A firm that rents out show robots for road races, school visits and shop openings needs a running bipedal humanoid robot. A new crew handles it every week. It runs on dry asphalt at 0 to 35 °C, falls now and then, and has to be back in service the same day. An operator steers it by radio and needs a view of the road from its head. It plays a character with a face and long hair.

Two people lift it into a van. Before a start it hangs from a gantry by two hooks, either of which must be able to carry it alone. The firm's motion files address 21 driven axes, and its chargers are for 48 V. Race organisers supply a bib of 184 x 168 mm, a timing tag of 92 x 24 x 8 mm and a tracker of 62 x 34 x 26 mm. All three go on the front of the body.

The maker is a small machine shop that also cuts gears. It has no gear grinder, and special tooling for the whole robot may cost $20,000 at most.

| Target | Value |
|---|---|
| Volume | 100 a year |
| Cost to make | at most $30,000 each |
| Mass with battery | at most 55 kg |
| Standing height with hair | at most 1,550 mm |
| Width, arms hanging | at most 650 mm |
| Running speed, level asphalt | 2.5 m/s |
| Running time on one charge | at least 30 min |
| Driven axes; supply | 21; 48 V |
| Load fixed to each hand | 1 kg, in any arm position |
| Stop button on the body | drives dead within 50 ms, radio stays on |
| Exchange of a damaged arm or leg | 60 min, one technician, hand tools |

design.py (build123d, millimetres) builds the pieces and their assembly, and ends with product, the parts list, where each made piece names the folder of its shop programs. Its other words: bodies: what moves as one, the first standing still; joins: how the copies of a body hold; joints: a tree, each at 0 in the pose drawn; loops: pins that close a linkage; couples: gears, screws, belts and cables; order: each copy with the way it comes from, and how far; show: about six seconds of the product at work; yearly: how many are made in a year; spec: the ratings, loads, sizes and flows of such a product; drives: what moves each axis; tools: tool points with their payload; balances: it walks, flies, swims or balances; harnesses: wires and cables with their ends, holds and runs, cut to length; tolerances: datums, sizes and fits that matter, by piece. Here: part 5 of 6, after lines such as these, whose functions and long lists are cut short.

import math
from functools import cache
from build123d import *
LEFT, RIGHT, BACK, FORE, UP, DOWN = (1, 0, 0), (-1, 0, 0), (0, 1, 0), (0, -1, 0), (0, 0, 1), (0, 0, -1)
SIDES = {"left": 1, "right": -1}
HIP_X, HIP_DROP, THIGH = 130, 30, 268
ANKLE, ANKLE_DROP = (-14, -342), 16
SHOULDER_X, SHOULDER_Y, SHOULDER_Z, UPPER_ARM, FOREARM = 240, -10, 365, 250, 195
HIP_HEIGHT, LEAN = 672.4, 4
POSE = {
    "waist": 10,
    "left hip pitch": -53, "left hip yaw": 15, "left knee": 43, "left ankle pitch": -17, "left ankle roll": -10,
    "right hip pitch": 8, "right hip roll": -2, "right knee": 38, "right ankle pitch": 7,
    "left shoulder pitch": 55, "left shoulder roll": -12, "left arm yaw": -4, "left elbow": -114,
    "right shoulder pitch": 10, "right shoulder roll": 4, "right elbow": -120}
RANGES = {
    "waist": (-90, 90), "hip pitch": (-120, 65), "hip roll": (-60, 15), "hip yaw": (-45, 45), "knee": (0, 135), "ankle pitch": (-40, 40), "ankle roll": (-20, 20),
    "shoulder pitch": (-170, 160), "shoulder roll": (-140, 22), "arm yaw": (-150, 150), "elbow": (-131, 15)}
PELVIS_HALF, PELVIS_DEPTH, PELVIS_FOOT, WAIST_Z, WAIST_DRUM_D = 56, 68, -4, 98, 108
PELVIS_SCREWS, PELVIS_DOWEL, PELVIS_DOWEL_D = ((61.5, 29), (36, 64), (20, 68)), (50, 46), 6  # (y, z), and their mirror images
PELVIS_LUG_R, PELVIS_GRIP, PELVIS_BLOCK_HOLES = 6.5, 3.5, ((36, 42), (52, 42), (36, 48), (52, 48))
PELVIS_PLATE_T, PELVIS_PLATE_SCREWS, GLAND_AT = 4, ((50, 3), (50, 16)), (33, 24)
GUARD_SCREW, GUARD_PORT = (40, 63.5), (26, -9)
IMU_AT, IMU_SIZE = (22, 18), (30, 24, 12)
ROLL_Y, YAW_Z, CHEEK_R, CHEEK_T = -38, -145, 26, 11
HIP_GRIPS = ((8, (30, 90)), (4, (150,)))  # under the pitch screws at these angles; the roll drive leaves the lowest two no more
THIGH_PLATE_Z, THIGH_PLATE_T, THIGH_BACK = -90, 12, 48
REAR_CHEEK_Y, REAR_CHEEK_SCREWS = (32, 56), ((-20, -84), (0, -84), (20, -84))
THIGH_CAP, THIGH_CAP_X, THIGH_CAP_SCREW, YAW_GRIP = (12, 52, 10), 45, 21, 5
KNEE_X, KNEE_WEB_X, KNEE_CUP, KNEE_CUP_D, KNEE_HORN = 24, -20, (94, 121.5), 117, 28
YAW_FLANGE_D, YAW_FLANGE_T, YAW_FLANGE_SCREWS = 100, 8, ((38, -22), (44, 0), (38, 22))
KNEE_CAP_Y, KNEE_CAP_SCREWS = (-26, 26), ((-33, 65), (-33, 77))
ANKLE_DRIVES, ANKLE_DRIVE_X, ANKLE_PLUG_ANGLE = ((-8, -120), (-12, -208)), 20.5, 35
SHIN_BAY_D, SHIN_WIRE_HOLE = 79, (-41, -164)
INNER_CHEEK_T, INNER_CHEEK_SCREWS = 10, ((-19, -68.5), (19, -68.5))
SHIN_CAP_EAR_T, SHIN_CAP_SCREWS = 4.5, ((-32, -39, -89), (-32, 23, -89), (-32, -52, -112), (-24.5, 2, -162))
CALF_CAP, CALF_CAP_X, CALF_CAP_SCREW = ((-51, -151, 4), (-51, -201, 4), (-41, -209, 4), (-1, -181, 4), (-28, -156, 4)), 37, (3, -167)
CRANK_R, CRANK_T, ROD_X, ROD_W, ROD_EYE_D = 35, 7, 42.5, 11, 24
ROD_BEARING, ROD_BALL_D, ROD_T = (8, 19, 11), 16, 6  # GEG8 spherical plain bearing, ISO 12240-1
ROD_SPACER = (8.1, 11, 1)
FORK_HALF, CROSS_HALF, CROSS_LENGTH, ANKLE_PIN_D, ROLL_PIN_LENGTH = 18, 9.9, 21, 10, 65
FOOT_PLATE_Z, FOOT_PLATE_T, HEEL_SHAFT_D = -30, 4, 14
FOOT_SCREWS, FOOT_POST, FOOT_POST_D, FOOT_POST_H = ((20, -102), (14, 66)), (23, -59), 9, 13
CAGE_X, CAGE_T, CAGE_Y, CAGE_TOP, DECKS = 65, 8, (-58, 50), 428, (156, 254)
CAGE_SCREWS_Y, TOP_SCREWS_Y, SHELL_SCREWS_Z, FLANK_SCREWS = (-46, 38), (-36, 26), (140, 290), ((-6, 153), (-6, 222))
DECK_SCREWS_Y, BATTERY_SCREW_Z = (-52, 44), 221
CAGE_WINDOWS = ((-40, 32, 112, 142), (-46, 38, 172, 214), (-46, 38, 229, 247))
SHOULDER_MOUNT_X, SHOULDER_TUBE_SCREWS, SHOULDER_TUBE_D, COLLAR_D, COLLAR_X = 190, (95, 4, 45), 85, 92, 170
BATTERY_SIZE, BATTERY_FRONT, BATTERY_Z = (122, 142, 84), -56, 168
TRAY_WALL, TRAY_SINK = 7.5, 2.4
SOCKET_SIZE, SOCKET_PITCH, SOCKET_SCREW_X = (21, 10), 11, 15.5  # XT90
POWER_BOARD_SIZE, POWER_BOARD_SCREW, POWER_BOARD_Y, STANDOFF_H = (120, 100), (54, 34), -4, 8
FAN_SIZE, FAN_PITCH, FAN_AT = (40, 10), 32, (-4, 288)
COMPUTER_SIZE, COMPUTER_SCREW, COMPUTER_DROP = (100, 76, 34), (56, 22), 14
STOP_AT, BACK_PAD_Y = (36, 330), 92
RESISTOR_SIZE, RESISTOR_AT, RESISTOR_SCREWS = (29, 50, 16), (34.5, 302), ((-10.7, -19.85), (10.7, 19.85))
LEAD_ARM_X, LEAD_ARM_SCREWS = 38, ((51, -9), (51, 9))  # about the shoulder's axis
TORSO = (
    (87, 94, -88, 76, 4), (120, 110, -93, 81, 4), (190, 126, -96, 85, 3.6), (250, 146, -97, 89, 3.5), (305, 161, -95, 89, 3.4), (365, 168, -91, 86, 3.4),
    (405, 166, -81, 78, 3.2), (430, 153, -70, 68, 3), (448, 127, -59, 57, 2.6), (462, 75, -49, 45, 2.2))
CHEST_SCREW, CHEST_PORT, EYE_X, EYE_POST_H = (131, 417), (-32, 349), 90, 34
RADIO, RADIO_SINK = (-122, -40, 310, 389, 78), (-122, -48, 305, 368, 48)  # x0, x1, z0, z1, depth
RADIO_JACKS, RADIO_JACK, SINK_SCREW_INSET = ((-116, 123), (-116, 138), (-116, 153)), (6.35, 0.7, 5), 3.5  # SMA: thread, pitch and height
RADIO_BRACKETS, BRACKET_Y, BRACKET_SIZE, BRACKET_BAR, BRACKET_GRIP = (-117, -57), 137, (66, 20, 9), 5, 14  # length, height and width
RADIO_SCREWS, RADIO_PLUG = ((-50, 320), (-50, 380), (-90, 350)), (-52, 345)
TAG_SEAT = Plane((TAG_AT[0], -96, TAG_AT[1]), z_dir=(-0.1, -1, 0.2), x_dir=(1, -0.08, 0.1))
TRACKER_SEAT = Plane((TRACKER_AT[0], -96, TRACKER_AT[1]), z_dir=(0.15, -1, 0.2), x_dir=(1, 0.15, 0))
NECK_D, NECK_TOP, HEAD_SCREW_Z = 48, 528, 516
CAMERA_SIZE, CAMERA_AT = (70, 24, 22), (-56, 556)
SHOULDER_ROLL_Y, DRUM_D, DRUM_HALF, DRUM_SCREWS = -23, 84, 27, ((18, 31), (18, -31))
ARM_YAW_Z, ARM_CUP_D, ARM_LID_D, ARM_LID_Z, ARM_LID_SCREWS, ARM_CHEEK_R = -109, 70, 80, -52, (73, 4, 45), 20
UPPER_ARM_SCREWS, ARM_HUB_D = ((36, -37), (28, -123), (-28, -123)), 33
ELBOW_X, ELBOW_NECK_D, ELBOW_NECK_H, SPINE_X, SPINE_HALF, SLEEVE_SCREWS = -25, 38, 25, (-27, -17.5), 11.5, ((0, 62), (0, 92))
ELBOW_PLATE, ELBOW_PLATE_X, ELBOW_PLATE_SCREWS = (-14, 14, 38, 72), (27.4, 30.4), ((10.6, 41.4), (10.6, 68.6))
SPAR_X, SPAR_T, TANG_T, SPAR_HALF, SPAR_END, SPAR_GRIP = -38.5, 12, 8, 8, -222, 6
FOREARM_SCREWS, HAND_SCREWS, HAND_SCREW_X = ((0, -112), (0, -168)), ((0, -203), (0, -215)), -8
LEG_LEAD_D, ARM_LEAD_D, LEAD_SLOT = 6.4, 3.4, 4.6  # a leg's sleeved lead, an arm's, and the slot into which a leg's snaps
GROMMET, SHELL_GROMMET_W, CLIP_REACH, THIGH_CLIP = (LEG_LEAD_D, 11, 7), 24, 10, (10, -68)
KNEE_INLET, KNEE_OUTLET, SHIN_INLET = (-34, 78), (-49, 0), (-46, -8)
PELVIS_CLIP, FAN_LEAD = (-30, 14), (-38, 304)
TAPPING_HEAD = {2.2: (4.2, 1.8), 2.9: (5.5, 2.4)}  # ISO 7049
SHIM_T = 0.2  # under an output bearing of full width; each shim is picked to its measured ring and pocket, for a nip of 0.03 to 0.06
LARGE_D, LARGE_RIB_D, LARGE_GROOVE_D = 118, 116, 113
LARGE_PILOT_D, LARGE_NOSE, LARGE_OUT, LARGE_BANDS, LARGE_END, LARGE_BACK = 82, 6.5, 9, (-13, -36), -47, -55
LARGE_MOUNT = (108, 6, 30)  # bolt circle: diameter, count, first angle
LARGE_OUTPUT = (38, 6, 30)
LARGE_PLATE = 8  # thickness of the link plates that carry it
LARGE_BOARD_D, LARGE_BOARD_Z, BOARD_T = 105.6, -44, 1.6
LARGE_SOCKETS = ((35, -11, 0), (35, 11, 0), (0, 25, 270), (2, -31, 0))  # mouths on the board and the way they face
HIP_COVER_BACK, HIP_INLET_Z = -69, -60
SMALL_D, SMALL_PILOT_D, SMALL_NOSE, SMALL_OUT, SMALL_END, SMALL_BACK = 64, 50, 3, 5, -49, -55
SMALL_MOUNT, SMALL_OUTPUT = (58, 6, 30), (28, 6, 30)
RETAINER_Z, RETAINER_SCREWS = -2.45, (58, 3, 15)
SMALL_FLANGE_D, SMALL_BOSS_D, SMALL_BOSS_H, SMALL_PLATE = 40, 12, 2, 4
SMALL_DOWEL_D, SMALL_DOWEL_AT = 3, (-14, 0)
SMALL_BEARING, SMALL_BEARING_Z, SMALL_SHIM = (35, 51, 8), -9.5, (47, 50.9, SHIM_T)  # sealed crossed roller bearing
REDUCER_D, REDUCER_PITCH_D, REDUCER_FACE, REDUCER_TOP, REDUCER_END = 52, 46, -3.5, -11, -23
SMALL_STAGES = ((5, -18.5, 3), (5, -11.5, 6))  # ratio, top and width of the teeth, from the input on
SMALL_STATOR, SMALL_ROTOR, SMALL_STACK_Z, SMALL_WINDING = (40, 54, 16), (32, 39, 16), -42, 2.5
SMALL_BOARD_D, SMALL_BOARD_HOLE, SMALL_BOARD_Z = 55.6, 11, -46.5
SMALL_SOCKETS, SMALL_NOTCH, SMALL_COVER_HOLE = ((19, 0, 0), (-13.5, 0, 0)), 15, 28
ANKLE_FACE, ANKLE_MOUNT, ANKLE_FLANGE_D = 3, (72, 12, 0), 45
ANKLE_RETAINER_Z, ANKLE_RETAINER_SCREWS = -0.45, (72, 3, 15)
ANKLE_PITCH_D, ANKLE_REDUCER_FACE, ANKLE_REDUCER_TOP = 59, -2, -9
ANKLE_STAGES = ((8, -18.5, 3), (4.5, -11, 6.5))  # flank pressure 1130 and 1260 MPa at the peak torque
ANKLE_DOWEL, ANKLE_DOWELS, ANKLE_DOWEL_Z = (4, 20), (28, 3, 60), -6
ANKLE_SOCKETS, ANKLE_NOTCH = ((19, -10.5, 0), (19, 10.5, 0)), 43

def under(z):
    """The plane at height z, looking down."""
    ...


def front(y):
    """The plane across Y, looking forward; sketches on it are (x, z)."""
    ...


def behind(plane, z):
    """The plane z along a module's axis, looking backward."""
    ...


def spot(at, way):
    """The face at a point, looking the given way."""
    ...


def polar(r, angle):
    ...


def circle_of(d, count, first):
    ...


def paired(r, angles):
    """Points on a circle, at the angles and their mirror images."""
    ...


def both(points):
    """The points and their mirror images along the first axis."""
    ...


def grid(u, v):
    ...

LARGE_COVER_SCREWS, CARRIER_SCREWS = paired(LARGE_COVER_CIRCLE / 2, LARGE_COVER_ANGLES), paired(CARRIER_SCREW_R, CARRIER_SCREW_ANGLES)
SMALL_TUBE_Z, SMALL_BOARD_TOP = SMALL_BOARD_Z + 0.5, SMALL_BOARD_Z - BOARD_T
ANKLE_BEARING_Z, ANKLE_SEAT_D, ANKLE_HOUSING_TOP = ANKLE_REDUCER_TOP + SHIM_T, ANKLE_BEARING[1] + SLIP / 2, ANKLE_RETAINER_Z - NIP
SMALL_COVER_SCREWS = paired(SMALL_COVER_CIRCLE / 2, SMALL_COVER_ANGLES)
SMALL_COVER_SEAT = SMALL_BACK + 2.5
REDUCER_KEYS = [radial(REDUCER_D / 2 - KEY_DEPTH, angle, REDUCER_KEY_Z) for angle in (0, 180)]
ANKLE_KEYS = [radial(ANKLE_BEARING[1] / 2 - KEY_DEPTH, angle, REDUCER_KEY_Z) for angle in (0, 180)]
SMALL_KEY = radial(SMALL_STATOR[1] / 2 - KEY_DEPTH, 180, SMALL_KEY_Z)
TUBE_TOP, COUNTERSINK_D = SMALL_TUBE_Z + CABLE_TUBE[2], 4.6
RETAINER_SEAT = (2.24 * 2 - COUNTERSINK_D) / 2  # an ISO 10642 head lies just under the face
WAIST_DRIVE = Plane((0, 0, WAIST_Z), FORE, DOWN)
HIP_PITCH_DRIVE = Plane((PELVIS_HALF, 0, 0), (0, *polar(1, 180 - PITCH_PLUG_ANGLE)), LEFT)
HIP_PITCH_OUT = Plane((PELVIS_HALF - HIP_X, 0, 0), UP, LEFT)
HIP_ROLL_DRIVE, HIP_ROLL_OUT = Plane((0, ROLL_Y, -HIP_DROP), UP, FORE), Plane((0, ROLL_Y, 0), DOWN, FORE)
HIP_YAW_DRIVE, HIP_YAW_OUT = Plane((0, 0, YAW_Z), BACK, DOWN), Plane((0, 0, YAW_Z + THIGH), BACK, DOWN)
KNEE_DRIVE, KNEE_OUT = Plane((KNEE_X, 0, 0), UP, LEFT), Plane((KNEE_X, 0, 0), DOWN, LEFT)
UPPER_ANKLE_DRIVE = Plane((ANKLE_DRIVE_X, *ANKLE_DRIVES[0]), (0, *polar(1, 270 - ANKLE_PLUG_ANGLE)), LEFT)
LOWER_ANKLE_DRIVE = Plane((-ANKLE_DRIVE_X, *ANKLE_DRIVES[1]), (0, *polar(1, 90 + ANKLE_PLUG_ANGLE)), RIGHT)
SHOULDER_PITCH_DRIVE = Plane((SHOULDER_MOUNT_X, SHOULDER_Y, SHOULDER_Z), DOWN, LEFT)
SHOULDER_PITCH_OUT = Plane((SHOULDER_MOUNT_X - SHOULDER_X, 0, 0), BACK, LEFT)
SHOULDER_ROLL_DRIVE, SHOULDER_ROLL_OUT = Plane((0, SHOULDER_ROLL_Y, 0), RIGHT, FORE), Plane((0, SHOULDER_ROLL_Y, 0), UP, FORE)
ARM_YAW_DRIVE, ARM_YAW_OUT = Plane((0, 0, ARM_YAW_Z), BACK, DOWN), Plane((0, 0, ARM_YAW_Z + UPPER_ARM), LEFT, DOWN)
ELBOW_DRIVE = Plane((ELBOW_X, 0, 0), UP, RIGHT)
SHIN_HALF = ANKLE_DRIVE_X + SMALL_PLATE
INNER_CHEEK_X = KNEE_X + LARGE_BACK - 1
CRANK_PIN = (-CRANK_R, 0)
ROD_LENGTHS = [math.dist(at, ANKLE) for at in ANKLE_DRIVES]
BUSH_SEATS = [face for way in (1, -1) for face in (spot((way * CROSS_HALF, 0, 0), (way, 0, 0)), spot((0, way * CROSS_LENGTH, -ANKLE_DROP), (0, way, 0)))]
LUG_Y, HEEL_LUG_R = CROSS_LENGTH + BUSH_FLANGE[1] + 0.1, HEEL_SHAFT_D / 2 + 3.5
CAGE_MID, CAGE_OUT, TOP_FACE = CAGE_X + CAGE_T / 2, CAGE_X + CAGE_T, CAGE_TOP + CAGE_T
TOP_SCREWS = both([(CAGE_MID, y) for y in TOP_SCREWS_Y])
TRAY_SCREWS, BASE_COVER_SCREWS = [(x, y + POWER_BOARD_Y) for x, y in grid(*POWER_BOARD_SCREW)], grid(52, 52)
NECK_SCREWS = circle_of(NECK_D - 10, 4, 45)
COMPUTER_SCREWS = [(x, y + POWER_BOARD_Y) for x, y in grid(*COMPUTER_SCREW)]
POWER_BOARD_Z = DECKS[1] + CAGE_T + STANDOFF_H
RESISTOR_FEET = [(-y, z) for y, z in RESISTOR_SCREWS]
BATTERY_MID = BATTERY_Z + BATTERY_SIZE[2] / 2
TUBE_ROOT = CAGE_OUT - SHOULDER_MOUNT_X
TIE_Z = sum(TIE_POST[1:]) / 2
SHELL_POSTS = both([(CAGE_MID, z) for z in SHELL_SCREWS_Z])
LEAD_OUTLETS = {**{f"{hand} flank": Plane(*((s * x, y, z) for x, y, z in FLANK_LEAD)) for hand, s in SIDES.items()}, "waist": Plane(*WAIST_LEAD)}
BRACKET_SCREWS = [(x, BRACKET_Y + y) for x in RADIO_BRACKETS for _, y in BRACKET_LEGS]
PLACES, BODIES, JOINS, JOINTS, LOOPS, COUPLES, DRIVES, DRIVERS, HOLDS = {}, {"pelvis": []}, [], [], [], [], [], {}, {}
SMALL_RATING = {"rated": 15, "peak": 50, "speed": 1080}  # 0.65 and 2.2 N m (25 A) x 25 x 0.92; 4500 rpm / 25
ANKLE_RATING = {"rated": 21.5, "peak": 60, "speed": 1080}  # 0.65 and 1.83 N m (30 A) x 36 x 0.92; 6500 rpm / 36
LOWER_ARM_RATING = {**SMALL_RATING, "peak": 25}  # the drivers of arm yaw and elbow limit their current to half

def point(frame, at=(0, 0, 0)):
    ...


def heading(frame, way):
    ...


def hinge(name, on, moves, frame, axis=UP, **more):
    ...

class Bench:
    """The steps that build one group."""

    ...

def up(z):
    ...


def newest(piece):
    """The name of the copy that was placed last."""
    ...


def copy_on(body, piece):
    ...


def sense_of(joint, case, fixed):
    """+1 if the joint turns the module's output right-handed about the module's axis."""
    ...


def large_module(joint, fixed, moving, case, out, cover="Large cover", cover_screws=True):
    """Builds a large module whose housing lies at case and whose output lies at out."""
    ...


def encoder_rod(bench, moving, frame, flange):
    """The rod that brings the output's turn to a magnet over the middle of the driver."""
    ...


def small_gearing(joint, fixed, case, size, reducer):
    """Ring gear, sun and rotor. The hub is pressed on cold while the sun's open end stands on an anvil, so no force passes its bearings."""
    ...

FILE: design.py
def small_module(joint, fixed, moving, case, out, ankle):
    """Builds a small module whose housing lies at case and whose output lies at out. An ankle's is stouter, is geared lower and has no cable tube."""
    spinning, (size, reducer) = f"{joint} rotor", ("Ankle", "Ankle reducer") if ankle else ("Small", "Reducer")
    hinge(spinning, fixed, spinning, case)

    output = Bench(f"{joint} output")
    carrier = output.fit(f"{reducer} carrier", moving, out)
    inner, race = output.bearing(f"{size} output bearing", moving, fixed, case * up(ANKLE_BEARING_Z if ankle else SMALL_BEARING_Z), UP)
    flange = output.fit(f"{size} flange", moving, out, press=inner)
    gearing, ring, sun, magnets = small_gearing(joint, fixed, case, size, reducer)

    module = Bench(f"{joint} module")
    housing = module.fit(f"{size} housing", fixed, case, glue=ring)
    for tip in (*(ANKLE_KEYS if ankle else REDUCER_KEYS), SMALL_KEY):
        module.fit("Dowel 3x6", fixed, case * tip.location, travel=10, press=housing)
    if ankle:
        for at in circle_of(*ANKLE_DOWELS):
            output.fit("Ankle dowel", moving, out * Pos(*at, ANKLE_DOWEL_Z), travel=25, press=flange)
        module.take(gearing, case, UP)
        module.fit("Ankle shim", fixed, case * up(ANKLE_REDUCER_TOP))
        module.take(output, case, UP)
        module.fit("Ankle retainer", fixed, case)
        module.screws("Countersunk screw M2x8", fixed, case * up(ANKLE_FACE + RETAINER_SEAT), circle_of(*ANKLE_RETAINER_SCREWS))
    else:
        output.fit("Dowel 3x16", moving, out * Pos(*SMALL_DOWEL_AT, REDUCER_FACE - 4.5), press=flange)
        module.fit("Small shim", fixed, case * up(SMALL_BEARING_Z - SHIM_T))
        module.take(output, case, UP)
        module.fit("Bearing retainer", fixed, case)
        module.screws("Countersunk screw M2x6", fixed, case * up(RETAINER_SEAT), circle_of(*RETAINER_SCREWS))
        module.take(gearing, case, DOWN)
    stack, coils = (module.place(f"{size} {piece}", fixed, case * up(SMALL_STACK_Z)) for piece in ("stator", "windings"))
    module.step([stack, coils], case, DOWN, 60)  # its bore in the housing guides the stator before it reaches the magnets
    if ankle:
        encoder_rod(module, moving, out * up(SMALL_BOARD_Z - LARGE_BOARD_Z), flange)
    else:
        tube = module.fit("Cable tube", moving, out * up(SMALL_TUBE_Z), DOWN, glue=flange)
        module.fit("Small output magnet", moving, out * up(SMALL_TUBE_Z), DOWN, glue=tube)
        if joint.endswith(("shoulder pitch", "arm yaw")):
            module.fit("Tube liner", moving, out, DOWN, press=tube)
    DRIVERS[joint] = module.fit(f"{size} driver", fixed, case * under(SMALL_BOARD_Z).location, solder=coils, glue=housing), case
    module.fit("Closed cover" if ankle else "Small cover", fixed, case, DOWN)
    module.screws("Cap screw M2x8", fixed, case * under(SMALL_COVER_SEAT).location, SMALL_COVER_SCREWS)

    JOINS.extend([[stack, housing, "glue"], [race, housing, "glue"]])
    stages, rating = (ANKLE_STAGES, ANKLE_RATING) if ankle else (SMALL_STAGES, LOWER_ARM_RATING if joint.endswith(("arm yaw", "elbow")) else SMALL_RATING)
    COUPLES.append({"follows": spinning, "drive": joint, "ratio": sense_of(joint, case, fixed) * math.prod(stage[0] for stage in stages), "between": [sun, carrier], "unit": True})
    DRIVES.append({"joint": joint, "by": [coils, magnets], **rating})
    return module


def skeleton():
    """Each link's frame in the stride, and the hinges between the links."""
    frames = {"pelvis": up(HIP_HEIGHT) * Rot(LEAN, 0, 0)}

    def axis(name, on, moves, at, way, ends):
        angle = POSE.get(name, 0)
        frames[moves] = frames[on] * Pos(*at) * Rot(*(angle * c for c in way))
        hinge(name, on, moves, frames[moves], way, range=sorted(end - angle for end in ends))

    axis("waist", "pelvis", "torso", (0, 0, 0), UP, RANGES["waist"])
    for hand, s in SIDES.items():
        leg = (("hip pitch", "hip", (s * HIP_X, 0, 0), LEFT), ("hip roll", "thigh", (0, 0, -HIP_DROP), BACK), ("hip yaw", "lower thigh", (0, 0, -THIGH), UP),
               ("knee", "shin", (0, 0, 0), LEFT), ("ankle pitch", "cross", (0, *ANKLE), LEFT), ("ankle roll", "foot", (0, 0, -ANKLE_DROP), BACK))
        arm = (("shoulder pitch", "shoulder", (s * SHOULDER_X, SHOULDER_Y, SHOULDER_Z), LEFT), ("shoulder roll", "upper arm", (0, 0, 0), BACK),
               ("arm yaw", "lower arm", (0, 0, -UPPER_ARM), UP), ("elbow", "forearm", (0, 0, 0), LEFT))
        for on, limb in (("pelvis", leg), ("torso", arm)):
            for name, link, at, way in limb:
                axis(f"{hand} {name}", on, f"{hand} {link}", at, way, [end * (1 if way == LEFT else s) for end in RANGES[name]])
                on = f"{hand} {link}"
    return frames


FRAME = skeleton()

class Link:
    """A link on one side: it takes places as they are drawn for the left."""

    def __init__(self, name, hand="left"):
        self.body = name if name in FRAME else f"{hand} {name}"
        self.frame, self.s = FRAME[self.body], SIDES[hand]

    def flip(self, vector):
        x, y, z = vector
        return self.s * x, y, z

    def on(self, plane):
        return self.frame * Plane(self.flip(plane.origin), self.flip(plane.x_dir), self.flip(plane.z_dir)).location

    def turned_round(self, axis):
        """The frame of a piece that serves the right side turned half round."""
        return self.frame * Rot(*(90 * (1 - self.s) * c for c in axis))

    def at(self, *place):
        return point(self.frame, self.flip(place))

    def way(self, *vector):
        return heading(self.frame, self.flip(vector))

    def along(self, *places):
        return [self.at(*place) for place in places]

    def hold(self, copy, place, way):
        return {"by": copy, "at": self.at(*place), "along": self.way(*way)}

    def tape(self, copy, place, way):
        return {**self.hold("tape", place, way), "on": copy}

    def tie(self, copy, place, way):
        return {"tie": copy, "at": self.at(*place), "along": self.way(*way)}

    def end(self, copy, plug, place, way):
        return {"on": copy, "by": plug, "at": self.at(*place), "out": self.way(*way), "row": self.way(*LEFT)}

    def screws(self, bench, piece, way, places, approach=2):
        seats = [self.on(spot(place, way)) for place in places]
        bench.step([bench.place(piece, self.body, seat) for seat in seats], seats[0], UP, float(piece.split("x")[-1]) + approach)

    def clip(self, bench, name, plane):
        seat = self.on(plane)
        HOLDS[name] = {"by": bench.fit("Cable clip", self.body, seat, travel=20), "at": point(seat, (-CLIP_REACH, 0, LEG_LEAD_D / 2 + 1)), "along": heading(seat, BACK)}
        bench.screws("Button screw M4x8", self.body, seat * up(2))

    def grommet(self, bench, name, seat, wall, piece="Grommet"):
        # Its rubber is drawn as squeezed between wall and lead
        HOLDS[name] = {"by": bench.fit(piece, self.body, seat, travel=30, press=wall), "at": point(seat, (0, 0, -1.5)), "along": heading(seat, UP)}


def mount_large(bench, joint, link, drive, driven, output, **kind):
    case, out = link.on(drive), driven.on(output)
    bench.take(large_module(joint, link.body, driven.body, case, out, **kind), case, DOWN)
    bench.screws("Cap screw M4x12", link.body, case * up(LARGE_PLATE - 3.5), circle_of(*LARGE_MOUNT))
    return out


def mount_small(bench, joint, link, drive, moving, out, ankle=False):
    case = link.on(drive)
    bench.take(small_module(joint, link.body, moving, case, out, ankle), case, DOWN, 130)
    bench.screws("Button screw M3x10", link.body, case * up(ANKLE_FACE * ankle + SMALL_PLATE - 1.5), circle_of(*ANKLE_MOUNT if ankle else SMALL_MOUNT))


def bolt_large(bench, link, out, grip, points=None):
    bench.screws(f"Button screw M5x{4 * round((grip + 8) / 4)}", link.body, out * up(LARGE_OUT + grip), points or circle_of(*LARGE_OUTPUT))


def bolt_small(bench, moving, out, grip=4.5, screw="Cap screw M4x20"):
    bench.screws(screw, moving, out * up(SMALL_OUT + grip), circle_of(*SMALL_OUTPUT))


def fork_bearing(bench, link, drive, driven, back):
    inner, _ = bench.bearing("Fork bearing", link.body, driven.body, link.on(behind(drive, back - 1)), UP)
    return inner


def build_foot(hand):
    cross, foot, bench = Link("cross", hand), Link("foot", hand), Bench(f"{hand} foot")
    plate = bench.fit("Foot plate", foot.body, foot.frame)
    bench.fit(f"{hand.title()} sole", foot.body, foot.frame, DOWN, glue=plate)  # contact cement over the whole plate; the screws keep it from peeling
    bench.screws("Button screw M4x12", foot.body, foot.frame * up(FOOT_PLATE_Z + FOOT_PLATE_T), both(FOOT_SCREWS))
    bench.screws("Button screw M4x25", foot.body, foot.frame * up(FOOT_PLATE_Z + FOOT_PLATE_T + FOOT_POST_H), both([FOOT_POST]))
    bench.fit("Heel shaft", foot.body, foot.frame * spot((0, CRANK_R, ANKLE_DROP), LEFT).location, press=plate)
    joint = Bench(f"{hand} cross")
    block = joint.fit("Ankle cross", cross.body, cross.frame)
    for face in BUSH_SEATS:
        joint.fit("Ankle bush", cross.body, cross.on(face), press=block)
    bench.take(joint, foot.frame)
    bench.fit("Roll pin", foot.body, foot.on(front(-LUG_Y - 10)), press=plate)
    return bench


def crank_angle(case, heel, length):
    """The heel's bearing about a drive's axis, and how far aside of it the crank stands, in degrees."""
    x, y, z = point(case.inverse() * heel)
    reach, rod = math.hypot(x, y), math.sqrt(length**2 - (z - ROD_X + ANKLE_DRIVE_X) ** 2)
    return math.degrees(math.atan2(y, x)), math.degrees(math.acos((reach**2 + CRANK_R**2 - rod**2) / (2 * reach * CRANK_R)))


def build_shin(hand):
    """The shin with its two drives; each crank, its rod and the heel shaft close a parallelogram."""
    shin, foot, bench = Link("shin", hand), Link("foot", hand), Bench(f"{hand} shin")
    frame = bench.fit(f"{hand.title()} shin", shin.body, shin.frame)
    bench.take(build_foot(hand), shin.frame, DOWN)
    bench.fit("Pitch pin", shin.body, shin.on(spot((-FORK_HALF, *ANKLE), RIGHT)), press=frame)
    linkages = (("upper", UPPER_ANKLE_DRIVE, "Long rod"), ("lower", LOWER_ANKLE_DRIVE, "Short rod"))
    rods = []
    for (which, drive, piece), length in zip(linkages, ROD_LENGTHS):
        crank, name, case, way = f"{hand} {which} crank", f"{hand} {which} rod", shin.on(drive), drive.z_dir.X
        heel = foot.on(spot((way * ROD_X, CRANK_R, ANKLE_DROP), (way, 0, 0)))
        toward, aside = crank_angle(case, heel, length)
        out = case * Rot(0, 0, toward + way * shin.s * aside + 180)
        raised = math.degrees(math.asin(heading(shin.frame.inverse() * out, RIGHT)[2]))
        hinge(crank, shin.body, crank, shin.frame * Pos(*shin.flip(drive.origin)), LEFT, range=[round(end - raised) for end in RANGES["ankle pitch"]])
        mount_small(bench, crank, shin, drive, crank, out, ankle=True)
        bench.fit("Crank", crank, out)
        bolt_small(bench, crank, out * up(ANKLE_FACE))
        rods.append((name, piece, length, crank, out * Pos(*CRANK_PIN, ROD_X - ANKLE_DRIVE_X), heel))
    for name, piece, length, crank, top, heel in rods:
        along = heel.position - top.position
        lie = Plane(top.position, along, along.cross(Vector(heading(top, UP))).cross(along)).location
        rod = Bench(name)
        link = rod.fit(piece, name, lie)
        for carrier, ball, eye in ((crank, top, lie), (foot.body, heel, lie * Pos(length, 0))):
            rings = [rod.place("Rod bearing inner", carrier, ball), rod.place("Rod bearing outer", name, eye)]
            rod.step(rings, eye, UP, 20)
            JOINS.append([rings[1], link, "press"])
        bench.take(rod, lie)
        for carrier, ball in ((crank, top), (foot.body, heel)):
            bench.fit("Rod spacer", carrier, ball * up(ROD_BEARING[2] / 2))
            bench.screws("Button screw M8x20", carrier, ball * up(ROD_BEARING[2] / 2 + ROD_SPACER[2]))
        JOINTS.append({"name": name, "type": "ball", "on": crank, "moves": name, "at": point(top), "axis": heading(lie, LEFT)})
        LOOPS.append({"type": "ball", "between": [name, foot.body], "at": point(heel), "axis": heading(heel, UP)})
    bench.fit(f"{hand.title()} calf cap", shin.body, shin.frame, shin.flip(LEFT))
    shin.screws(bench, "Button screw M3x8", LEFT, [(SHIN_HALF + 3, *CALF_CAP_SCREW)])
    return bench


def build_leg(robot, hand):
    hip, thigh, knee, shin = (Link(name, hand) for name in ("hip", "thigh", "lower thigh", "shin"))
    own = hand.title()
    robot.fit(f"{own} hip bracket", hip.body, hip.frame, hip.flip(LEFT))
    for grip, angles in HIP_GRIPS:
        bolt_large(robot, hip, hip.on(HIP_PITCH_OUT), grip, paired(LARGE_OUTPUT[0] / 2, angles))
    roll_out = mount_large(robot, f"{hand} hip roll", hip, HIP_ROLL_DRIVE, thigh, HIP_ROLL_OUT, cover="Hip cover")
    robot.steps[-1] = {"put": robot.steps[-1]["put"], "path": [hip.way(0, -28, 0), hip.way(160, 0, 0)]}  # the screws pass under the torso
    cover = newest("Hip cover")
    hip.grommet(robot, f"{hand} hip", hip.on(HIP_ROLL_DRIVE) * spot((LARGE_D / 2, 0, HIP_INLET_Z), LEFT).location, cover)
    JOINS.append([fork_bearing(robot, hip, HIP_ROLL_DRIVE, thigh, HIP_COVER_BACK), cover, "press"])

    bench, case, out = Bench(f"{hand} thigh"), thigh.on(HIP_YAW_DRIVE), knee.on(HIP_YAW_OUT)
    bench.fit("Thigh fork", thigh.body, thigh.frame)
    bench.take(large_module(f"{hand} hip yaw", thigh.body, knee.body, case, out, cover_screws=False), case)
    bench.screws("Cap screw M4x20", thigh.body, case * under(LARGE_BACK - YAW_GRIP).location, LARGE_COVER_SCREWS)
    cap = thigh.frame * Pos(*thigh.flip((THIGH_CAP_X, 0, THIGH_PLATE_Z + THIGH_PLATE_T)))
    bench.fit("Thigh cap", thigh.body, cap)
    bench.screws("Cap screw M3x16", thigh.body, cap * up(THIGH_CAP[2] - 2), [(0, -THIGH_CAP_SCREW), (0, THIGH_CAP_SCREW)])
    bench.fit("Yaw flange", knee.body, knee.frame, DOWN)
    bolt_large(bench, knee, out, YAW_FLANGE_T)
    bench.fit(f"{own} knee housing", knee.body, knee.frame, DOWN)
    knee.screws(bench, "Button screw M5x20", DOWN, [(*at, KNEE_CUP[0]) for at in both(YAW_FLANGE_SCREWS)])
    knee_out = mount_large(bench, f"{hand} knee", knee, KNEE_DRIVE, shin, KNEE_OUT, cover="Knee cover")
    JOINS.append([fork_bearing(bench, knee, KNEE_DRIVE, shin, LARGE_BACK), newest("Knee cover"), "press"])
    robot.take(bench, thigh.frame, FORE, 8)
    bolt_large(robot, thigh, roll_out, CHEEK_T)
    robot.fit("Rear cheek", thigh.body, thigh.frame, BACK, 30)
    thigh.screws(robot, "Button screw M5x16", BACK, [(x, REAR_CHEEK_Y[1], z) for x, z in REAR_CHEEK_SCREWS])
    Link(thigh.body).clip(robot, f"{hand} thigh", Plane((THIGH_CLIP[0], REAR_CHEEK_Y[1], THIGH_CLIP[1]), LEFT, BACK))

    robot.take(build_shin(hand), knee_out, UP, 8)
    bolt_large(robot, shin, knee_out, CHEEK_T)
    robot.fit("Inner cheek", shin.body, shin.turned_round(UP), RIGHT, 20)
    shin.screws(robot, "Button screw M5x20", RIGHT, [(INNER_CHEEK_X - INNER_CHEEK_T, *at) for at in INNER_CHEEK_SCREWS])
    robot.fit(f"{own} knee cap", knee.body, knee.frame, knee.flip(RIGHT), 45)
    knee.screws(robot, "Button screw M3x8", RIGHT, [(KNEE_WEB_X - 3, *at) for at in KNEE_CAP_SCREWS])
    robot.fit(f"{own} shin cap", shin.body, shin.frame, shin.flip(RIGHT), 30)
    shin.screws(robot, "Button screw M3x10", RIGHT, [(x - SHIN_CAP_EAR_T, y, z) for x, y, z in SHIN_CAP_SCREWS])
    Link("torso").grommet(robot, f"{hand} flank", Link("torso").on(LEAD_OUTLETS[f"{hand} flank"]), "Back shell-1", "Shell grommet")


def build_cage():
    """The torso's frame with the waist and shoulder pitch drives, battery tray and electronics."""
    torso, cage = Link("torso"), Bench("cage")
    frame = torso.frame
    cage.fit("Torso base", "torso", frame)
    mount_large(cage, "waist", torso, WAIST_DRIVE, Link("pelvis"), WAIST_DRIVE)
    lower, upper = Bench("battery deck"), Bench("power deck")
    lower.fit("Deck", "torso", frame * up(DECKS[0]))
    lower.fit("Battery tray", "torso", frame)
    lower.screws("Button screw M3x8", "torso", frame * up(BATTERY_Z - TRAY_SINK), TRAY_SCREWS)
    socket = frame * Pos(0, 0, BATTERY_MID) * front(BATTERY_FRONT - TRAY_WALL).location
    lower.fit("Battery socket", "torso", socket)
    lower.screws("Tapping screw 2.9x9.5", "torso", socket * up(3), both([(SOCKET_SCREW_X, 0)]))
    upper.fit("Deck", "torso", frame * up(DECKS[1]))
    upper.step([upper.place("Standoff", "torso", frame * Pos(*at, DECKS[1] + CAGE_T)) for at in TRAY_SCREWS], frame, UP, 20)
    upper.fit("Power board", "torso", frame * Pos(0, POWER_BOARD_Y, POWER_BOARD_Z))
    upper.screws("Cap screw M3x16", "torso", frame * up(POWER_BOARD_Z + BOARD_T), TRAY_SCREWS)
    for hand, s in SIDES.items():
        half, wall, tube = Link("torso", hand), Bench(f"{hand} cage side"), Bench(f"{hand} shoulder tube")
        case = half.on(SHOULDER_PITCH_DRIVE)
        tube.fit("Shoulder tube", "torso", case)
        mount_small(tube, f"{hand} shoulder pitch", half, SHOULDER_PITCH_DRIVE, f"{hand} shoulder", Link("shoulder", hand).on(SHOULDER_PITCH_OUT))
        plate = wall.fit("Cage side", "torso", frame * Pos(s * CAGE_MID, 0))
        half.grommet(wall, f"{hand} fan", half.on(spot((CAGE_X, *FAN_LEAD), RIGHT)), plate)
        wall.take(tube, case)
        wall.screws("Cap screw M4x16", "torso", case * under(TUBE_ROOT - CAGE_T).location, circle_of(*SHOULDER_TUBE_SCREWS))
        fan = half.on(Plane((CAGE_OUT, *FAN_AT), BACK, LEFT))
        wall.fit("Fan", "torso", fan)
        wall.screws("Cap screw M3x16", "torso", fan * up(FAN_SIZE[1]), grid(FAN_PITCH / 2, FAN_PITCH / 2))
        wall.fit("Lead arm", "torso", frame * Pos(0, SHOULDER_Y, SHOULDER_Z) * Rot(0, 90 * (1 - s), 0), RIGHT)
        half.screws(wall, "Button screw M3x8", RIGHT, [(CAGE_X - 3, SHOULDER_Y + y, SHOULDER_Z + z) for y, z in LEAD_ARM_SCREWS])
        if s > 0:
            resistor = half.on(Plane((CAGE_X, *RESISTOR_AT), FORE, RIGHT))
            wall.fit("Brake resistor", "torso", resistor)
            wall.screws("Button screw M3x8", "torso", resistor * up(2), RESISTOR_FEET)
        cage.take(wall, frame)
        half.screws(cage, "Cap screw M4x12", DOWN, [(CAGE_MID, y, WAIST_Z - 4) for y in CAGE_SCREWS_Y])
    for deck, z in zip((lower, upper), DECKS):
        cage.take(deck, frame, FORE, 130)
        for hand in SIDES:
            Link("torso", hand).screws(cage, "Cap screw M4x16", LEFT, [(CAGE_OUT, y, z + CAGE_T / 2) for y in DECK_SCREWS_Y])
    top = Bench("cage top")
    top.fit("Top plate", "torso", frame)
    top.fit("Neck", "torso", frame * Pos(0, SHOULDER_Y))
    torso.screws(top, "Cap screw M4x16", DOWN, [(x, y + SHOULDER_Y, CAGE_TOP) for x, y in NECK_SCREWS])
    top.fit("Computer", "torso", frame, DOWN)
    torso.screws(top, "Cap screw M3x20", DOWN, [(*at, CAGE_TOP - COMPUTER_DROP - 1) for at in COMPUTER_SCREWS])
    cage.take(top, frame)
    cage.screws("Cap screw M4x12", "torso", frame * up(CAGE_TOP + 4), TOP_SCREWS)
    for hand in SIDES:
        half = Link("torso", hand)
        cage.fit(f"{hand.title()} flank panel", "torso", frame, half.flip(LEFT), 50)
        half.screws(cage, "Cap screw M3x10", LEFT, [(CAGE_OUT + 3, *at) for at in FLANK_SCREWS])
    cage.fit("Base cover", "torso", frame, DOWN)
    torso.screws(cage, "Button screw M3x8", DOWN, [(*at, TORSO[0][0]) for at in BASE_COVER_SCREWS])
    return cage


def build_pelvis(robot):
    pelvis = Link("pelvis")
    frame = robot.fit("Pelvis frame", "pelvis", pelvis.frame)
    for way in (1, -1):
        for at in both([PELVIS_DOWEL]):
            robot.fit("Dowel 6x16", "pelvis", pelvis.on(spot((way * (PELVIS_HALF - LARGE_PLATE), *at), (way, 0, 0))), travel=20, press=frame)
    robot.take(build_cage(), pelvis.frame)
    bolt_large(robot, pelvis, pelvis.on(WAIST_DRIVE), CHEEK_T)
    for hand in SIDES:
        half, bench = Link("pelvis", hand), Bench(f"{hand} pelvis side")
        bench.fit(f"{hand.title()} pelvis side", "pelvis", half.frame)
        mount_large(bench, f"{hand} hip pitch", half, HIP_PITCH_DRIVE, Link("hip", hand), HIP_PITCH_OUT)
        robot.take(bench, half.on(HIP_PITCH_DRIVE))
        half.screws(robot, "Cap screw M5x12", LEFT, [(PELVIS_HALF + PELVIS_GRIP, *at) for at in both(PELVIS_SCREWS)], 150)
    unit = pelvis.on(Plane((IMU_AT[0], PELVIS_DEPTH, IMU_AT[1]), RIGHT, BACK))
    robot.fit("Inertial unit", "pelvis", unit)
    robot.screws("Cap screw M3x16", "pelvis", unit * up(IMU_SIZE[2]), both([(11, 6)]))


def close_pelvis(robot):
    """What closes round the pelvis lead, and the plate that comes with the hip link in its glands."""
    pelvis, torso, plate = Link("pelvis"), Link("torso"), Bench("pelvis plate")
    torso.grommet(robot, "waist", torso.on(LEAD_OUTLETS["waist"]), "Back shell-1", "Shell grommet")
    pelvis.clip(robot, "pelvis", Plane((PELVIS_CLIP[0], PELVIS_DEPTH, PELVIS_CLIP[1]), RIGHT, BACK))
    face = pelvis.on(front(-PELVIS_DEPTH - PELVIS_PLATE_T))
    plate.fit("Pelvis plate", "pelvis", pelvis.frame)
    for at in both([GLAND_AT]):
        plate.fit("Cable gland", "pelvis", face * Pos(*at))
    robot.take(plate, pelvis.frame, FORE)
    robot.screws("Button screw M3x8", "pelvis", face, both(PELVIS_PLATE_SCREWS))
    robot.fit("Pelvis guard", "pelvis", pelvis.frame, DOWN)
    pelvis.screws(robot, "Cap screw M3x10", DOWN, [(*at, PELVIS_FOOT - 5) for at in grid(*GUARD_SCREW)])


def build_arm(robot, hand):
    shoulder, arm, lower, forearm = (Link(name, hand) for name in ("shoulder", "upper arm", "lower arm", "forearm"))
    own = hand.title()
    robot.fit("Lead bush", shoulder.body, shoulder.on(SHOULDER_PITCH_OUT), press=copy_on(shoulder.body, "Small flange"))
    robot.fit("Shoulder bracket", shoulder.body, shoulder.turned_round(BACK), LEFT)
    bolt_small(robot, shoulder.body, shoulder.on(SHOULDER_PITCH_OUT))
    mount_small(robot, f"{hand} shoulder roll", shoulder, SHOULDER_ROLL_DRIVE, arm.body, arm.on(SHOULDER_ROLL_OUT))
    robot.fit("Shoulder drum", shoulder.body, shoulder.turned_round(BACK), BACK)
    shoulder.screws(robot, "Tapping screw 2.9x9.5", FORE, [(x, SHOULDER_ROLL_Y - SMALL_PLATE + 2.2, z) for x, z in DRUM_SCREWS])

    bench = Bench(f"{hand} arm")
    bench.fit("Arm cup", arm.body, arm.frame)
    mount_small(bench, f"{hand} arm yaw", arm, ARM_YAW_DRIVE, lower.body, lower.on(ARM_YAW_OUT))
    bench.fit("Arm bracket", arm.body, arm.frame)
    bench.screws("Cap screw M3x12", arm.body, arm.frame * up(ARM_LID_Z + 6), circle_of(*ARM_LID_SCREWS))
    sleeved = Bench(f"{hand} lower arm")
    sleeved.fit("Elbow bracket", lower.body, lower.turned_round(UP))
    sleeved.fit("Elbow sleeve", lower.body, lower.turned_round(UP), travel=130)
    lower.screws(sleeved, "Button screw M3x8", RIGHT, [(SPINE_X[0] - 2, *at) for at in SLEEVE_SCREWS])
    bench.take(sleeved, lower.frame, DOWN)
    bolt_small(bench, lower.body, lower.on(ARM_YAW_OUT), ELBOW_NECK_H, "Cap screw M4x40")
    mount_small(bench, f"{hand} elbow", lower, ELBOW_DRIVE, forearm.body, forearm.on(ELBOW_DRIVE))
    bench.fit("Elbow plate", lower.body, lower.turned_round(UP), LEFT)
    lower.screws(bench, "Tapping screw 2.2x6.5", LEFT, [(ELBOW_PLATE_X[1] - TAPPING_HEAD[2.2][1], *at) for at in both(ELBOW_PLATE_SCREWS)])
    bench.fit("Forearm spar", forearm.body, forearm.turned_round(UP), RIGHT)
    bolt_small(bench, forearm.body, forearm.on(ELBOW_DRIVE), SPAR_GRIP, "Button screw M4x20")
    bench.fit(f"{own} forearm outer", forearm.body, forearm.frame, forearm.flip(LEFT))
    bench.fit(f"{own} forearm inner", forearm.body, forearm.frame, forearm.flip(RIGHT))
    forearm.screws(bench, "Tapping screw 2.9x22", RIGHT, [(-SPAR_T / 2 - 3, *at) for at in FOREARM_SCREWS])
    for way, shell in ((LEFT, "outer"), (RIGHT, "inner")):
        bench.fit("Elbow cap", forearm.body, forearm.on(spot((0, 0, 0), way)), glue=f"{own} forearm {shell}-1")
    bench.fit("Wrist ring", forearm.body, forearm.frame, DOWN)
    glove = Bench(f"{own.lower()} hand")
    core = glove.fit("Hand core", forearm.body, forearm.turned_round(UP))
    glove.fit(f"{own} hand", forearm.body, forearm.frame, DOWN, glue=core)
    bench.take(glove, forearm.frame, DOWN)
    forearm.screws(bench, "Cap screw M3x10", RIGHT, [(HAND_SCREW_X, *at) for at in HAND_SCREWS])
    robot.take(bench, arm.frame, FORE)
    bolt_small(robot, arm.body, arm.on(SHOULDER_ROLL_OUT))
    robot.fit(f"{own} arm front", arm.body, arm.frame, FORE)
    robot.fit(f"{own} arm back", arm.body, arm.frame, BACK)
    arm.screws(robot, "Tapping screw 2.9x9.5", FORE, [(x, -3, z) for x, z in UPPER_ARM_SCREWS[:1]])
    arm.screws(robot, "Tapping screw 2.9x9.5", BACK, [(x, 3, z) for x, z in UPPER_ARM_SCREWS[1:]])


def build_back(robot):
    torso, back, frame = Link("torso"), Bench("back"), FRAME["torso"]
    back.fit("Back shell", "torso", frame)
    button = torso.on(spot((STOP_AT[0], BACK_PAD_Y, STOP_AT[1]), BACK))
    back.fit("Stop button", "torso", button)
    back.fit("Stop button nut", "torso", button * up(-6), DOWN, 30)
    back.step([back.place(piece, "torso", frame) for piece in ("Radio", "Radio heat sink")], frame, BACK, 30)
    torso.screws(back, "Cap screw M3x10", FORE, [(x, BACK_PAD_Y - 3, z) for x, z in RADIO_SCREWS])
    for at in RADIO_JACKS:
        back.fit("Stub aerial", "torso", frame * Pos(*at, RADIO[3]), travel=15)
    for x in RADIO_BRACKETS:
        back.fit("Radio bracket", "torso", frame * Pos(x, BRACKET_Y, RADIO[3]), travel=30)
    back.screws("Cap screw M3x20", "torso", frame * up(RADIO[3] + BRACKET_GRIP), BRACKET_SCREWS)
    robot.take(back, frame, BACK, 120)
    torso.screws(robot, "Cap screw M4x12", BACK, [(x, CAGE_Y[1] + 4, z) for x, z in SHELL_POSTS])


def dress(robot):
    """Head, front shells, battery and race dress."""
    torso, head, frame = Link("torso"), Bench("head"), FRAME["torso"]
    shell = head.fit("Head shell", "torso", frame)
    camera = frame * up(CAMERA_AT[1]) * front(CAMERA_AT[0]).location
    head.fit("Camera", "torso", camera)
    head.screws("Tapping screw 2.9x9.5", "torso", camera * up(3), both([(CAMERA_SIZE[0] / 2 + 5, 0)]))
    robot.take(head, frame)
    for hand in SIDES:
        Link("torso", hand).screws(robot, "Cap screw M4x12", LEFT, [(NECK_D / 2 + 3, SHOULDER_Y, HEAD_SCREW_Z)])
    belly = robot.fit("Belly shell", "torso", frame, FORE, 120)
    chest = robot.fit("Chest shell", "torso", frame, FORE, 120)
    torso.screws(robot, "Cap screw M4x12", FORE, [(x, CAGE_Y[0] - 4, z) for x, z in SHELL_POSTS])
    torso.screws(robot, "Tapping screw 2.9x9.5", FORE, [(x, SHOULDER_Y - 3, z) for x, z in both([CHEST_SCREW])])
    # Pads, bib, tag, tracker, visor and wig sit on double-sided tape and peel off
    for hand, s in SIDES.items():
        robot.fit(f"{hand.title()} armpit pad", "torso", frame, (s, 0, -1), 20, glue="Back shell-1")
        robot.fit("Lifting eye", "torso", frame * Pos(s * EYE_X, SHOULDER_Y, TOP_FACE))
    robot.fit("Race bib", "torso", frame, FORE, glue=belly)
    robot.fit("Timing tag", "torso", torso.on(TAG_SEAT), glue=chest)
    robot.fit("Tracker", "torso", torso.on(TRACKER_SEAT), glue=chest)
    robot.fit("Battery", "torso", frame, BACK, 160)
    torso.screws(robot, "Cap screw M4x12", BACK, [(x, CAGE_Y[1] + 4, BATTERY_SCREW_Z) for x in (CAGE_MID, -CAGE_MID)])
    robot.fit("Visor rim", "torso", frame, FORE, glue=shell)
    robot.fit("Visor", "torso", frame, FORE, glue=shell)
    robot.fit("Wig", "torso", frame, travel=300, glue=shell)


ROBOT = Bench()
build_pelvis(ROBOT)
build_back(ROBOT)
close_pelvis(ROBOT)
for limb in SIDES:
    build_leg(ROBOT, limb)
dress(ROBOT)
for limb in SIDES:
    build_arm(ROBOT, limb)


# ---------------------------------------------------------------- wiring
# Battery, 48 V (39 to 54.6), 15 A running, 45 A without end, 60 A peak -> XT90 (45 A) and Battery lead, AWG10 silicone (51 A) -> Power board, plug-in fuse 50 A, 58 V.
# 12 V, 4 A, from the Power board's converter, on a 3 A fuse of its own ahead of that one: Computer (2.6 A with its USB loads; fuse 4 A, AWG20) and both Fans (fuse 1 A, AWG26).
# 5 V from the Computer's USB ports: Radio, Camera.
# Drive rail, 48 V, behind two switches in series on the Power board, A and B. Each opens within 0.4 ms on its contact of the Stop button,
# on its contact in the Computer (disarm, radio stop), or on the Brake resistor's thermal switch.
# The Computer arms over the Computer enable lead, and opens all its contacts at the first step that fails:
#   1  the Stop button is pressed and released once: RUN_A and RUN_B must both drop, so neither contact is welded
#   2  with both switches open, MID_SENSE must be dead, so A is sound
#   3  with A closed, RAIL_SENSE must stay dead, so B and the precharge switch are sound
#   4  on PRECHARGE, which runs through a PTC and times itself out after 2 s, rail and BRAKE_SENSE must reach 80 % in 0.5 s; then B closes
# Five branches on plug-in blade fuses run from driver to driver, each with a twisted CAN pair from the Computer, which is terminated
# on the Power board and by the solder jumper of its last driver, or in the Inertial unit:
#   1, 2  left and right leg, 15 A, AWG16 silicone (21 A) and XT30 throughout: hip roll, hip yaw, knee, upper and lower ankle drive
#   3     15 A, likewise: waist, right and left hip pitch, Inertial unit
#   4, 5  left and right arm, 7.5 A, AWG22 silicone (9 A) and Nano-Fit: shoulder pitch, shoulder roll, arm yaw, elbow
# A leg draws about 8 A rms when running, and 25 A for the 0.1 s of a push-off. The Computer keeps each of the branches 1 to 3 within 12 A rms
# and 30 A peak, and each arm within 3 A rms and 10 A peak: 43 A rms in all with the converter. It keeps the sum's peaks within the Battery's 60 A.
# Braking current returns to the Battery; above 56.5 V the Power board's chopper sends it into the Brake resistor (17 A, 970 W), on a 7.5 A fuse.
# If BRAKE_SENSE shows the chopper on for 0.3 s at a stretch (290 J of the resistor's 1 kJ), the Computer opens both switches.
# Each motor's phases and thermistor are soldered into its driver, which carries the rotor's and the output's encoder. The joints have no brakes.

HARNESSES = []
THREADED = {"fitted_in_place": True}  # the plug goes on after the wires have passed their bores and grommets
DRIVER_NETS = ("GND", "+48V", "CAN_H", "CAN_L")  # pin 1 of an XT plug is its minus
DRIVER_SOCKETS = {"Large": LARGE_SOCKETS, "Small": SMALL_SOCKETS, "Ankle": ANKLE_SOCKETS}
ENABLE_NETS = ("RUN_A", "ARMED_A", "RUN_B", "ARMED_B", "PRECHARGE", "MID_SENSE", "RAIL_SENSE", "BRAKE_SENSE")  # PRECHARGE is switched from RUN_B
LEG_WIRE, ARM_WIRE = (16, 22, 12), (22, 26, 3)  # gauges of supply and CAN, amps


def harness(name, after, first, last, stretches, wires=(), cable=None):
    """A lead between two ends. Each stretch is (free length, points, the hold at which it ends, cover)."""
    entry, start = {"name": name, "after": after, "ends": {"a": first, "b": last}, "holds": {}, "runs": []}, "a"
    for k, (length, points, hold, cover) in enumerate((*stretch, None, None)[:4] for stretch in stretches):
        end = f"hold {k + 1}" if hold else "b"
        entry["holds"].update({end: hold} if hold else {})
        entry["runs"].append({"via": [start, length, *points, end], **({"cover": cover} if cover else {})})
        start = end
    entry["wires"] = [[net, f"a.{pin}", f"b.{other}", size, amps] for net, pin, other, size, amps in wires]
    HARNESSES.append({**entry, "cables": [{**cable, "from": "a", "to": "b"}] if cable else []})


def bus(name, after, first, last, wire, *stretches, branch=None):
    """Supply and CAN, from the power board or a driver to the next driver."""
    supply, signal, amps = wire
    nets = ("GND", f"BRANCH{branch}>+48V", f"CAN{branch}_H>CAN_H", f"CAN{branch}_L>CAN_L") if branch else DRIVER_NETS
    sizes = (f"AWG{supply} silicone black", f"AWG{supply} silicone red", f"AWG{signal} twisted silicone yellow", f"AWG{signal} twisted silicone green")
    harness(name, after, first, last, stretches, [(net, pin, pin, size, load) for pin, (net, size, load) in enumerate(zip(nets, sizes, (amps, amps, 0.05, 0.05)), 1)])


def pair(plus, gauge, amps, plus_pin=1, minus="GND"):
    return [(plus, plus_pin, plus_pin, f"AWG{gauge} silicone red", amps), (minus, 3 - plus_pin, 3 - plus_pin, f"AWG{gauge} silicone black", amps)]


def power(number, **more):
    return {"board": "Power board-1", "ref": f"J{number}", "keyed": "label", **more}


def socket(joint, number, **more):
    board, case = DRIVERS[joint]
    turn = DRIVER_SOCKETS[board.split()[0]][number - 1][2]
    return {"board": board, "ref": f"J{number}", "out": heading(case, polar(1, -turn)), **more}


def within(joint, *places):
    return [point(DRIVERS[joint][1], place) for place in places]

def wire_leg(hand):
    """The hip lead stays in the hip cover's grommet and the ankle lead in the shin's wire hole; every other plug passes its openings, and clips, caps and slit grommets close round the leads afterwards."""
    torso, thigh, knee, shin = (Link(name, hand) for name in ("torso", "thigh", "lower thigh", "shin"))
    own, roll, yaw, upper = hand.title(), f"{hand} hip roll", f"{hand} hip yaw", f"{hand} upper crank"
    one, other = (1, 2)[::torso.s]
    knee_cap, shin_cap = f"{own} knee cap-1", f"{own} shin cap-1"
    bus(f"{own} hip lead", DRIVERS[roll][0], power(1 + one, out=torso.way(*BACK), after=shin_cap, **THREADED), socket(roll, 4), LEG_WIRE,
        (62, torso.along((36, 53, 274)), torso.tape(f"Cage side-{one}", (CAGE_MID, CAGE_Y[1] + 3.2, 272), LEFT)),
        (82, torso.along((100, 51, 272)), HOLDS[f"{hand} flank"]),
        (435, torso.along((126, 128, 190), (142, 144, 138)) + Link("pelvis", hand).along((142, 78, 108)), HOLDS[f"{hand} hip"], "white sleeve"),
        (60, within(roll, (32, 16, -56))), branch=one)
    bus(f"{own} thigh lead", DRIVERS[roll][0], socket(roll, 3), socket(yaw, one, after=f"Rear cheek-{one}"), LEG_WIRE,
        (115, thigh.along((0, 34, 0), (0, 58, -25)), HOLDS[f"{hand} thigh"], "sleeve"),
        (60, thigh.along((8, 70, -92))))
    bus(f"{own} knee lead", f"@{yaw} module", socket(yaw, other), socket(f"{hand} knee", one, after=f"@{hand} knee module"), LEG_WIRE,
        (176, thigh.along((4, 86, -128), (-10, 66, -184)), knee.hold(knee_cap, (KNEE_INLET[0], KNEE_CAP_Y[1] - 2.5, KNEE_INLET[1]), BACK), "white sleeve"),
        (65, knee.along((-27, -6, 74))))
    bus(f"{own} shin lead", f"@{upper} module", socket(f"{hand} knee", other, after=f"@{hand} shin"), socket(upper, one), LEG_WIRE,
        (60, knee.along((-37, 8, 70)), knee.hold(knee_cap, (*KNEE_OUTLET, 53), UP)),
        (145, [], shin.hold(shin_cap, (*SHIN_INLET, -86.5), UP), "sleeve"),
        (125, shin.along((-41, -9, -108), (-38.5, -26, -124), (-38.5, -40, -146), (-36, -32, -162), (-31, -22, -159))))
    bus(f"{own} ankle lead", f"@{hand} lower crank module", socket(upper, other), socket(f"{hand} lower crank", other, **THREADED), LEG_WIRE,
        (108, shin.along((-18, *SHIN_WIRE_HOLE), (18, *SHIN_WIRE_HOLE))))


def wire_arm(hand):
    """Loose wires twist along 155 mm of the shoulder's pitch axis and 130 mm of the yaw axis."""
    torso, shoulder, arm, lower = (Link(name, hand) for name in ("torso", "shoulder", "upper arm", "lower arm"))
    own, pitch, roll, yaw = hand.title(), f"{hand} shoulder pitch", f"{hand} shoulder roll", f"{hand} arm yaw"
    k, mouth = 1 if torso.s > 0 else 2, (0, 0, SMALL_TUBE_Z + 3)
    bush = shoulder.hold(f"Lead bush-{k}", (SHOULDER_PITCH_OUT.origin.X + TUBE_TOP + 2.5, 0, 0), LEFT)
    bus(f"{own} shoulder lead", DRIVERS[pitch][0], power(4 + k, after="@power deck"), socket(pitch, 1), ARM_WIRE,
        (150, torso.along((48, -6, 326), (80, SHOULDER_Y, 333), (125, SHOULDER_Y, 328))), branch=3 + k)
    bus(f"{own} shoulder roll lead", "@power deck", power(11 + k), socket(roll, 1, after=f"@{roll} module", **THREADED), ARM_WIRE,
        (105, torso.along((26, 0, 325), (18, SHOULDER_Y, 352)), torso.tie(f"Lead arm-{k}", (LEAD_ARM_X, SHOULDER_Y, SHOULDER_Z), LEFT)),
        (170, within(pitch, mouth), bush),
        (42, shoulder.along((-37, 8, 0), (-38, 20, 0))), branch=3 + k)
    bus(f"{own} upper arm lead", DRIVERS[yaw][0], socket(roll, 2, after=f"@{hand} arm"), socket(yaw, 1), ARM_WIRE,
        (85, arm.along((-8, 37, -3), (-12, 37, -20), (0, 39, -42))))
    bus(f"{own} elbow lead", f"@{hand} elbow module", socket(yaw, 2), socket(f"{hand} elbow", 1, **THREADED), ARM_WIRE,
        (150, within(yaw, mouth, (0, 0, SMALL_OUT)), lower.tie(f"Elbow bracket-{k}", (0, 0, TIE_Z), UP)),
        (43, lower.along((12, 0, 42))))


def wire_body():
    torso, pelvis = Link("torso"), Link("pelvis")
    glands = [pelvis.hold(f"Cable gland-{k}", (x, -PELVIS_DEPTH - PELVIS_PLATE_T - 11, z), BACK) for k, (x, z) in enumerate(both([GLAND_AT]), 1)]
    loop = [(GLAND_AT[0] * c, -126 + 36 * (1 - s) ** 2, GLAND_AT[1] - 58 * s**1.5) for c, s in (polar(1, angle) for angle in range(12, 180, 12))]
    bus("Waist lead", "@waist module", power(4, out=torso.way(*FORE), after="@power deck"), socket("waist", 2), LEG_WIRE,
        (100, torso.along((-26, -72, 250)), torso.tape("Battery tray-1", (-26, BATTERY_FRONT - TRAY_WALL - 3.2, 192), UP)),
        (91, torso.along((-10, -76, 160), (8, -68, 149))), branch=3)
    bus("Pelvis lead", "@right hip pitch module", socket("waist", 1, after="@back"), socket("right hip pitch", 2), LEG_WIRE,
        (120, torso.along((-32, -68, 138), (-55, -40, 122)), torso.tape("Cage side-2", (-CAGE_MID + 2, -4, CAGE_WINDOWS[0][2] + 3.2), BACK)),
        (98, torso.along((-47, 46, 126)), HOLDS["waist"]),
        (210, pelvis.along((-35, 135, 60)), HOLDS["pelvis"], "sleeve"),
        (130, pelvis.along((-18, 71, -20), (-14, 56, -43), (-14, 30, -58)), pelvis.tape("Large housing-3", (-14, 0, -LARGE_D / 2 - 3.2), BACK)),
        (112, pelvis.along((-12, -34, -52), (-8, -58, -24))))
    bus("Hip link", "Cable gland-2", socket("right hip pitch", 1, after="@pelvis plate", **THREADED), socket("left hip pitch", 2, after="@pelvis plate", **THREADED), LEG_WIRE,
        (70, pelvis.along((4, -54, 30), (20, -56, 28)), glands[0]),
        (186, pelvis.along(*loop), glands[1], "white sleeve"),
        (70, pelvis.along((-20, -58, 24), (-4, -58, 21))))
    HARNESSES[-1]["runs"][1]["dressed"] = True  # the loop is bent down before the pelvis
    bus("Inertial unit lead", "Inertial unit-1", socket("left hip pitch", 1), pelvis.end("Inertial unit-1", "lead", (IMU_AT[0], PELVIS_DEPTH + 6, IMU_AT[1] - IMU_SIZE[1] / 2), DOWN), (*LEG_WIRE[:2], 0.05),
        (110, pelvis.along((8, -58, -24), (12, -34, -52)), pelvis.tape("Large housing-2", (14, 0, -LARGE_D / 2 - 3.2), BACK)),
        (120, pelvis.along((14, 30, -58), (16, 56, -43), (20, 71, -20))))

    def computer(plug, x, way=FORE):
        return torso.end("Computer-1", plug, (x, POWER_BOARD_Y + way[1] * COMPUTER_SIZE[1] / 2, CAGE_TOP - COMPUTER_DROP - 14), way)

    usb = {"kind": "USB cable", "d": 3, "amps": 0.8}
    harness("Battery lead", "@power deck", power(1), {**torso.end("Battery socket-1", "solder", (0, BATTERY_FRONT - TRAY_WALL - 5, BATTERY_MID), FORE), "pitch": SOCKET_PITCH},
            [(116, torso.along((28, -60, 332), (38, -74, 300)), torso.tape("Deck-2", (40, CAGE_Y[0] - 5.6, DECKS[1] + CAGE_T / 2), UP)),
             (96, torso.along((16, -86, 212), (36, -74, 230)))], pair("BATTERY", 10, 43, plus_pin=2))
    harness("Brake lead", "@power deck", power(14), torso.end("Brake resistor-1", "lead", (CAGE_X - 8, RESISTOR_AT[0], RESISTOR_AT[1] + RESISTOR_SIZE[1] / 2), UP),
            [(110, torso.along((6, 38, 330), (36, 36, 346)))], pair("BRAKE_FEED", 16, 4, plus_pin=2, minus="BRAKE"))
    harness("Thermal switch lead", "@power deck", power(16), {**torso.end("Brake resistor-1", "lead", (CAGE_X - RESISTOR_SIZE[2], *RESISTOR_AT), RIGHT), "row": torso.way(*BACK)},
            [(125, torso.along((-36, 42, 312), (0, 47, 312)))], pair("FEED", 26, 0.01, minus="COOL"))
    harness("Computer supply", "@cage top", power(8), computer("JST VH 2", -36), [(135, torso.along((-39, -54, 340), (-36, -66, 388)))], pair("COMPUTER", 20, 2.6))
    harness("Computer enable", "@cage top", power(15), computer("JST GH 8", -17), [(140, torso.along((-8, -54, 340), (-16, -60, 388)))],
            [(net, pin, pin, "AWG28 silicone white", 0.01) for pin, net in enumerate(ENABLE_NETS, 1)])
    harness("Computer CAN", "@cage top", power(7), computer("JST GH 10", 4), [(140, torso.along((2, -44, 340), (4, -60, 388)), None, "twisted")],
            [(f"CAN{k // 2 + 1}_{'HL'[k % 2]}", k + 1, k + 1, f"AWG28 silicone {('yellow', 'green')[k % 2]}", 0.05) for k in range(10)])
    for k, hand in enumerate(SIDES, 1):
        half = Link("torso", hand)
        harness(f"{hand.title()} fan lead", "@power deck", power(8 + k), half.end(f"Fan-{k}", "lead", (CAGE_OUT + 7, FAN_AT[0] - FAN_SIZE[0] / 2, FAN_LEAD[1] - 4), FORE),
                [(68, half.along((53, -35, 302), (CAGE_MID, *FAN_LEAD)))], pair("FANS", 26, 0.1))
    harness("Stop loop", "@back", power(11), {**torso.end("Stop button-1", "solder", (STOP_AT[0], BACK_PAD_Y - 30, STOP_AT[1]), FORE), "pitch": 3.5},
            [(120, torso.along((12, 26, 318)))], [(net, pin, pin, "AWG26 silicone yellow", 0.01) for pin, net in enumerate(("RUN_A", "STOP_A", "STOP_B", "RUN_B"), 1)])
    harness("Radio lead", "@back", computer("JST GH 4", -30, BACK), torso.end("Radio-1", "lead", (RADIO_PLUG[0], BACK_PAD_Y, RADIO_PLUG[1]), FORE),
            [(120, torso.along((-38, 56, 378), (-50, 68, 348)))], cable=usb)
    harness("Camera lead", "@head", computer("JST GH 4", 26), torso.end("Camera-1", "lead", (0, CAMERA_AT[0] - 8, CAMERA_AT[1] + CAMERA_SIZE[1] / 2), UP),
            [(325, torso.along((14, -66, 410), (0, -38, 419), (0, -6, 445), (0, -8, 520), (0, -18, 575), (0, -44, 596)))], cable=usb)


wire_body()
for limb in SIDES:
    wire_leg(limb)
    wire_arm(limb)


# ---------------------------------------------------------------- running

# The left side at reach, stance, toe-off and swing; the right side is half a stride behind
STRIDE = {
    "hip pitch": (-53, -28, 12, -30), "hip roll": (0, 3, 2, -5), "hip yaw": (15, 4, -4, 2), "knee": (43, 48, 38, 112), "ankle pitch": (-17, -24, 10, 5), "ankle roll": (-8, -3, 0, 4),
    "shoulder pitch": (55, 25, -15, 25), "shoulder roll": (-12, -14, -5, -14), "arm yaw": (-4, 0, -16, 0), "elbow": (-114, -104, -120, -104)}
WAIST_SWING = (10, 0, -10, 0)
CHEER = {"shoulder pitch": -150, "shoulder roll": -35, "arm yaw": 30, "elbow": -30}


def gait(phase, arms=()):
    angles = {"waist": WAIST_SWING[phase % 4]}
    for hand, s in SIDES.items():
        for name, row in STRIDE.items():
            angle = arms[name] if name in arms else row[(phase + 1 - s) % 4]
            angles[f"{hand} {name}"] = angle * (s if name.endswith(("roll", "yaw")) else 1)
    moves = {name: angle - POSE.get(name, 0) for name, angle in angles.items()}
    for hand, s in SIDES.items():  # the cranks turn together to pitch the foot, and against each other to roll it
        pitch, roll = moves.pop(f"{hand} ankle pitch"), s * moves.pop(f"{hand} ankle roll") * ROD_X / CRANK_R
        moves.update({f"{hand} upper crank": round(pitch - roll), f"{hand} lower crank": round(pitch + roll)})
    return moves


SHOW = [{"move": gait(phase, CHEER if phase in (17, 18) else ()), "seconds": 0.45 if phase > 16 else 0.26} for phase in range(1, 21)]


def copies(piece, shape):
    return [place * shape for place in PLACES[piece]]
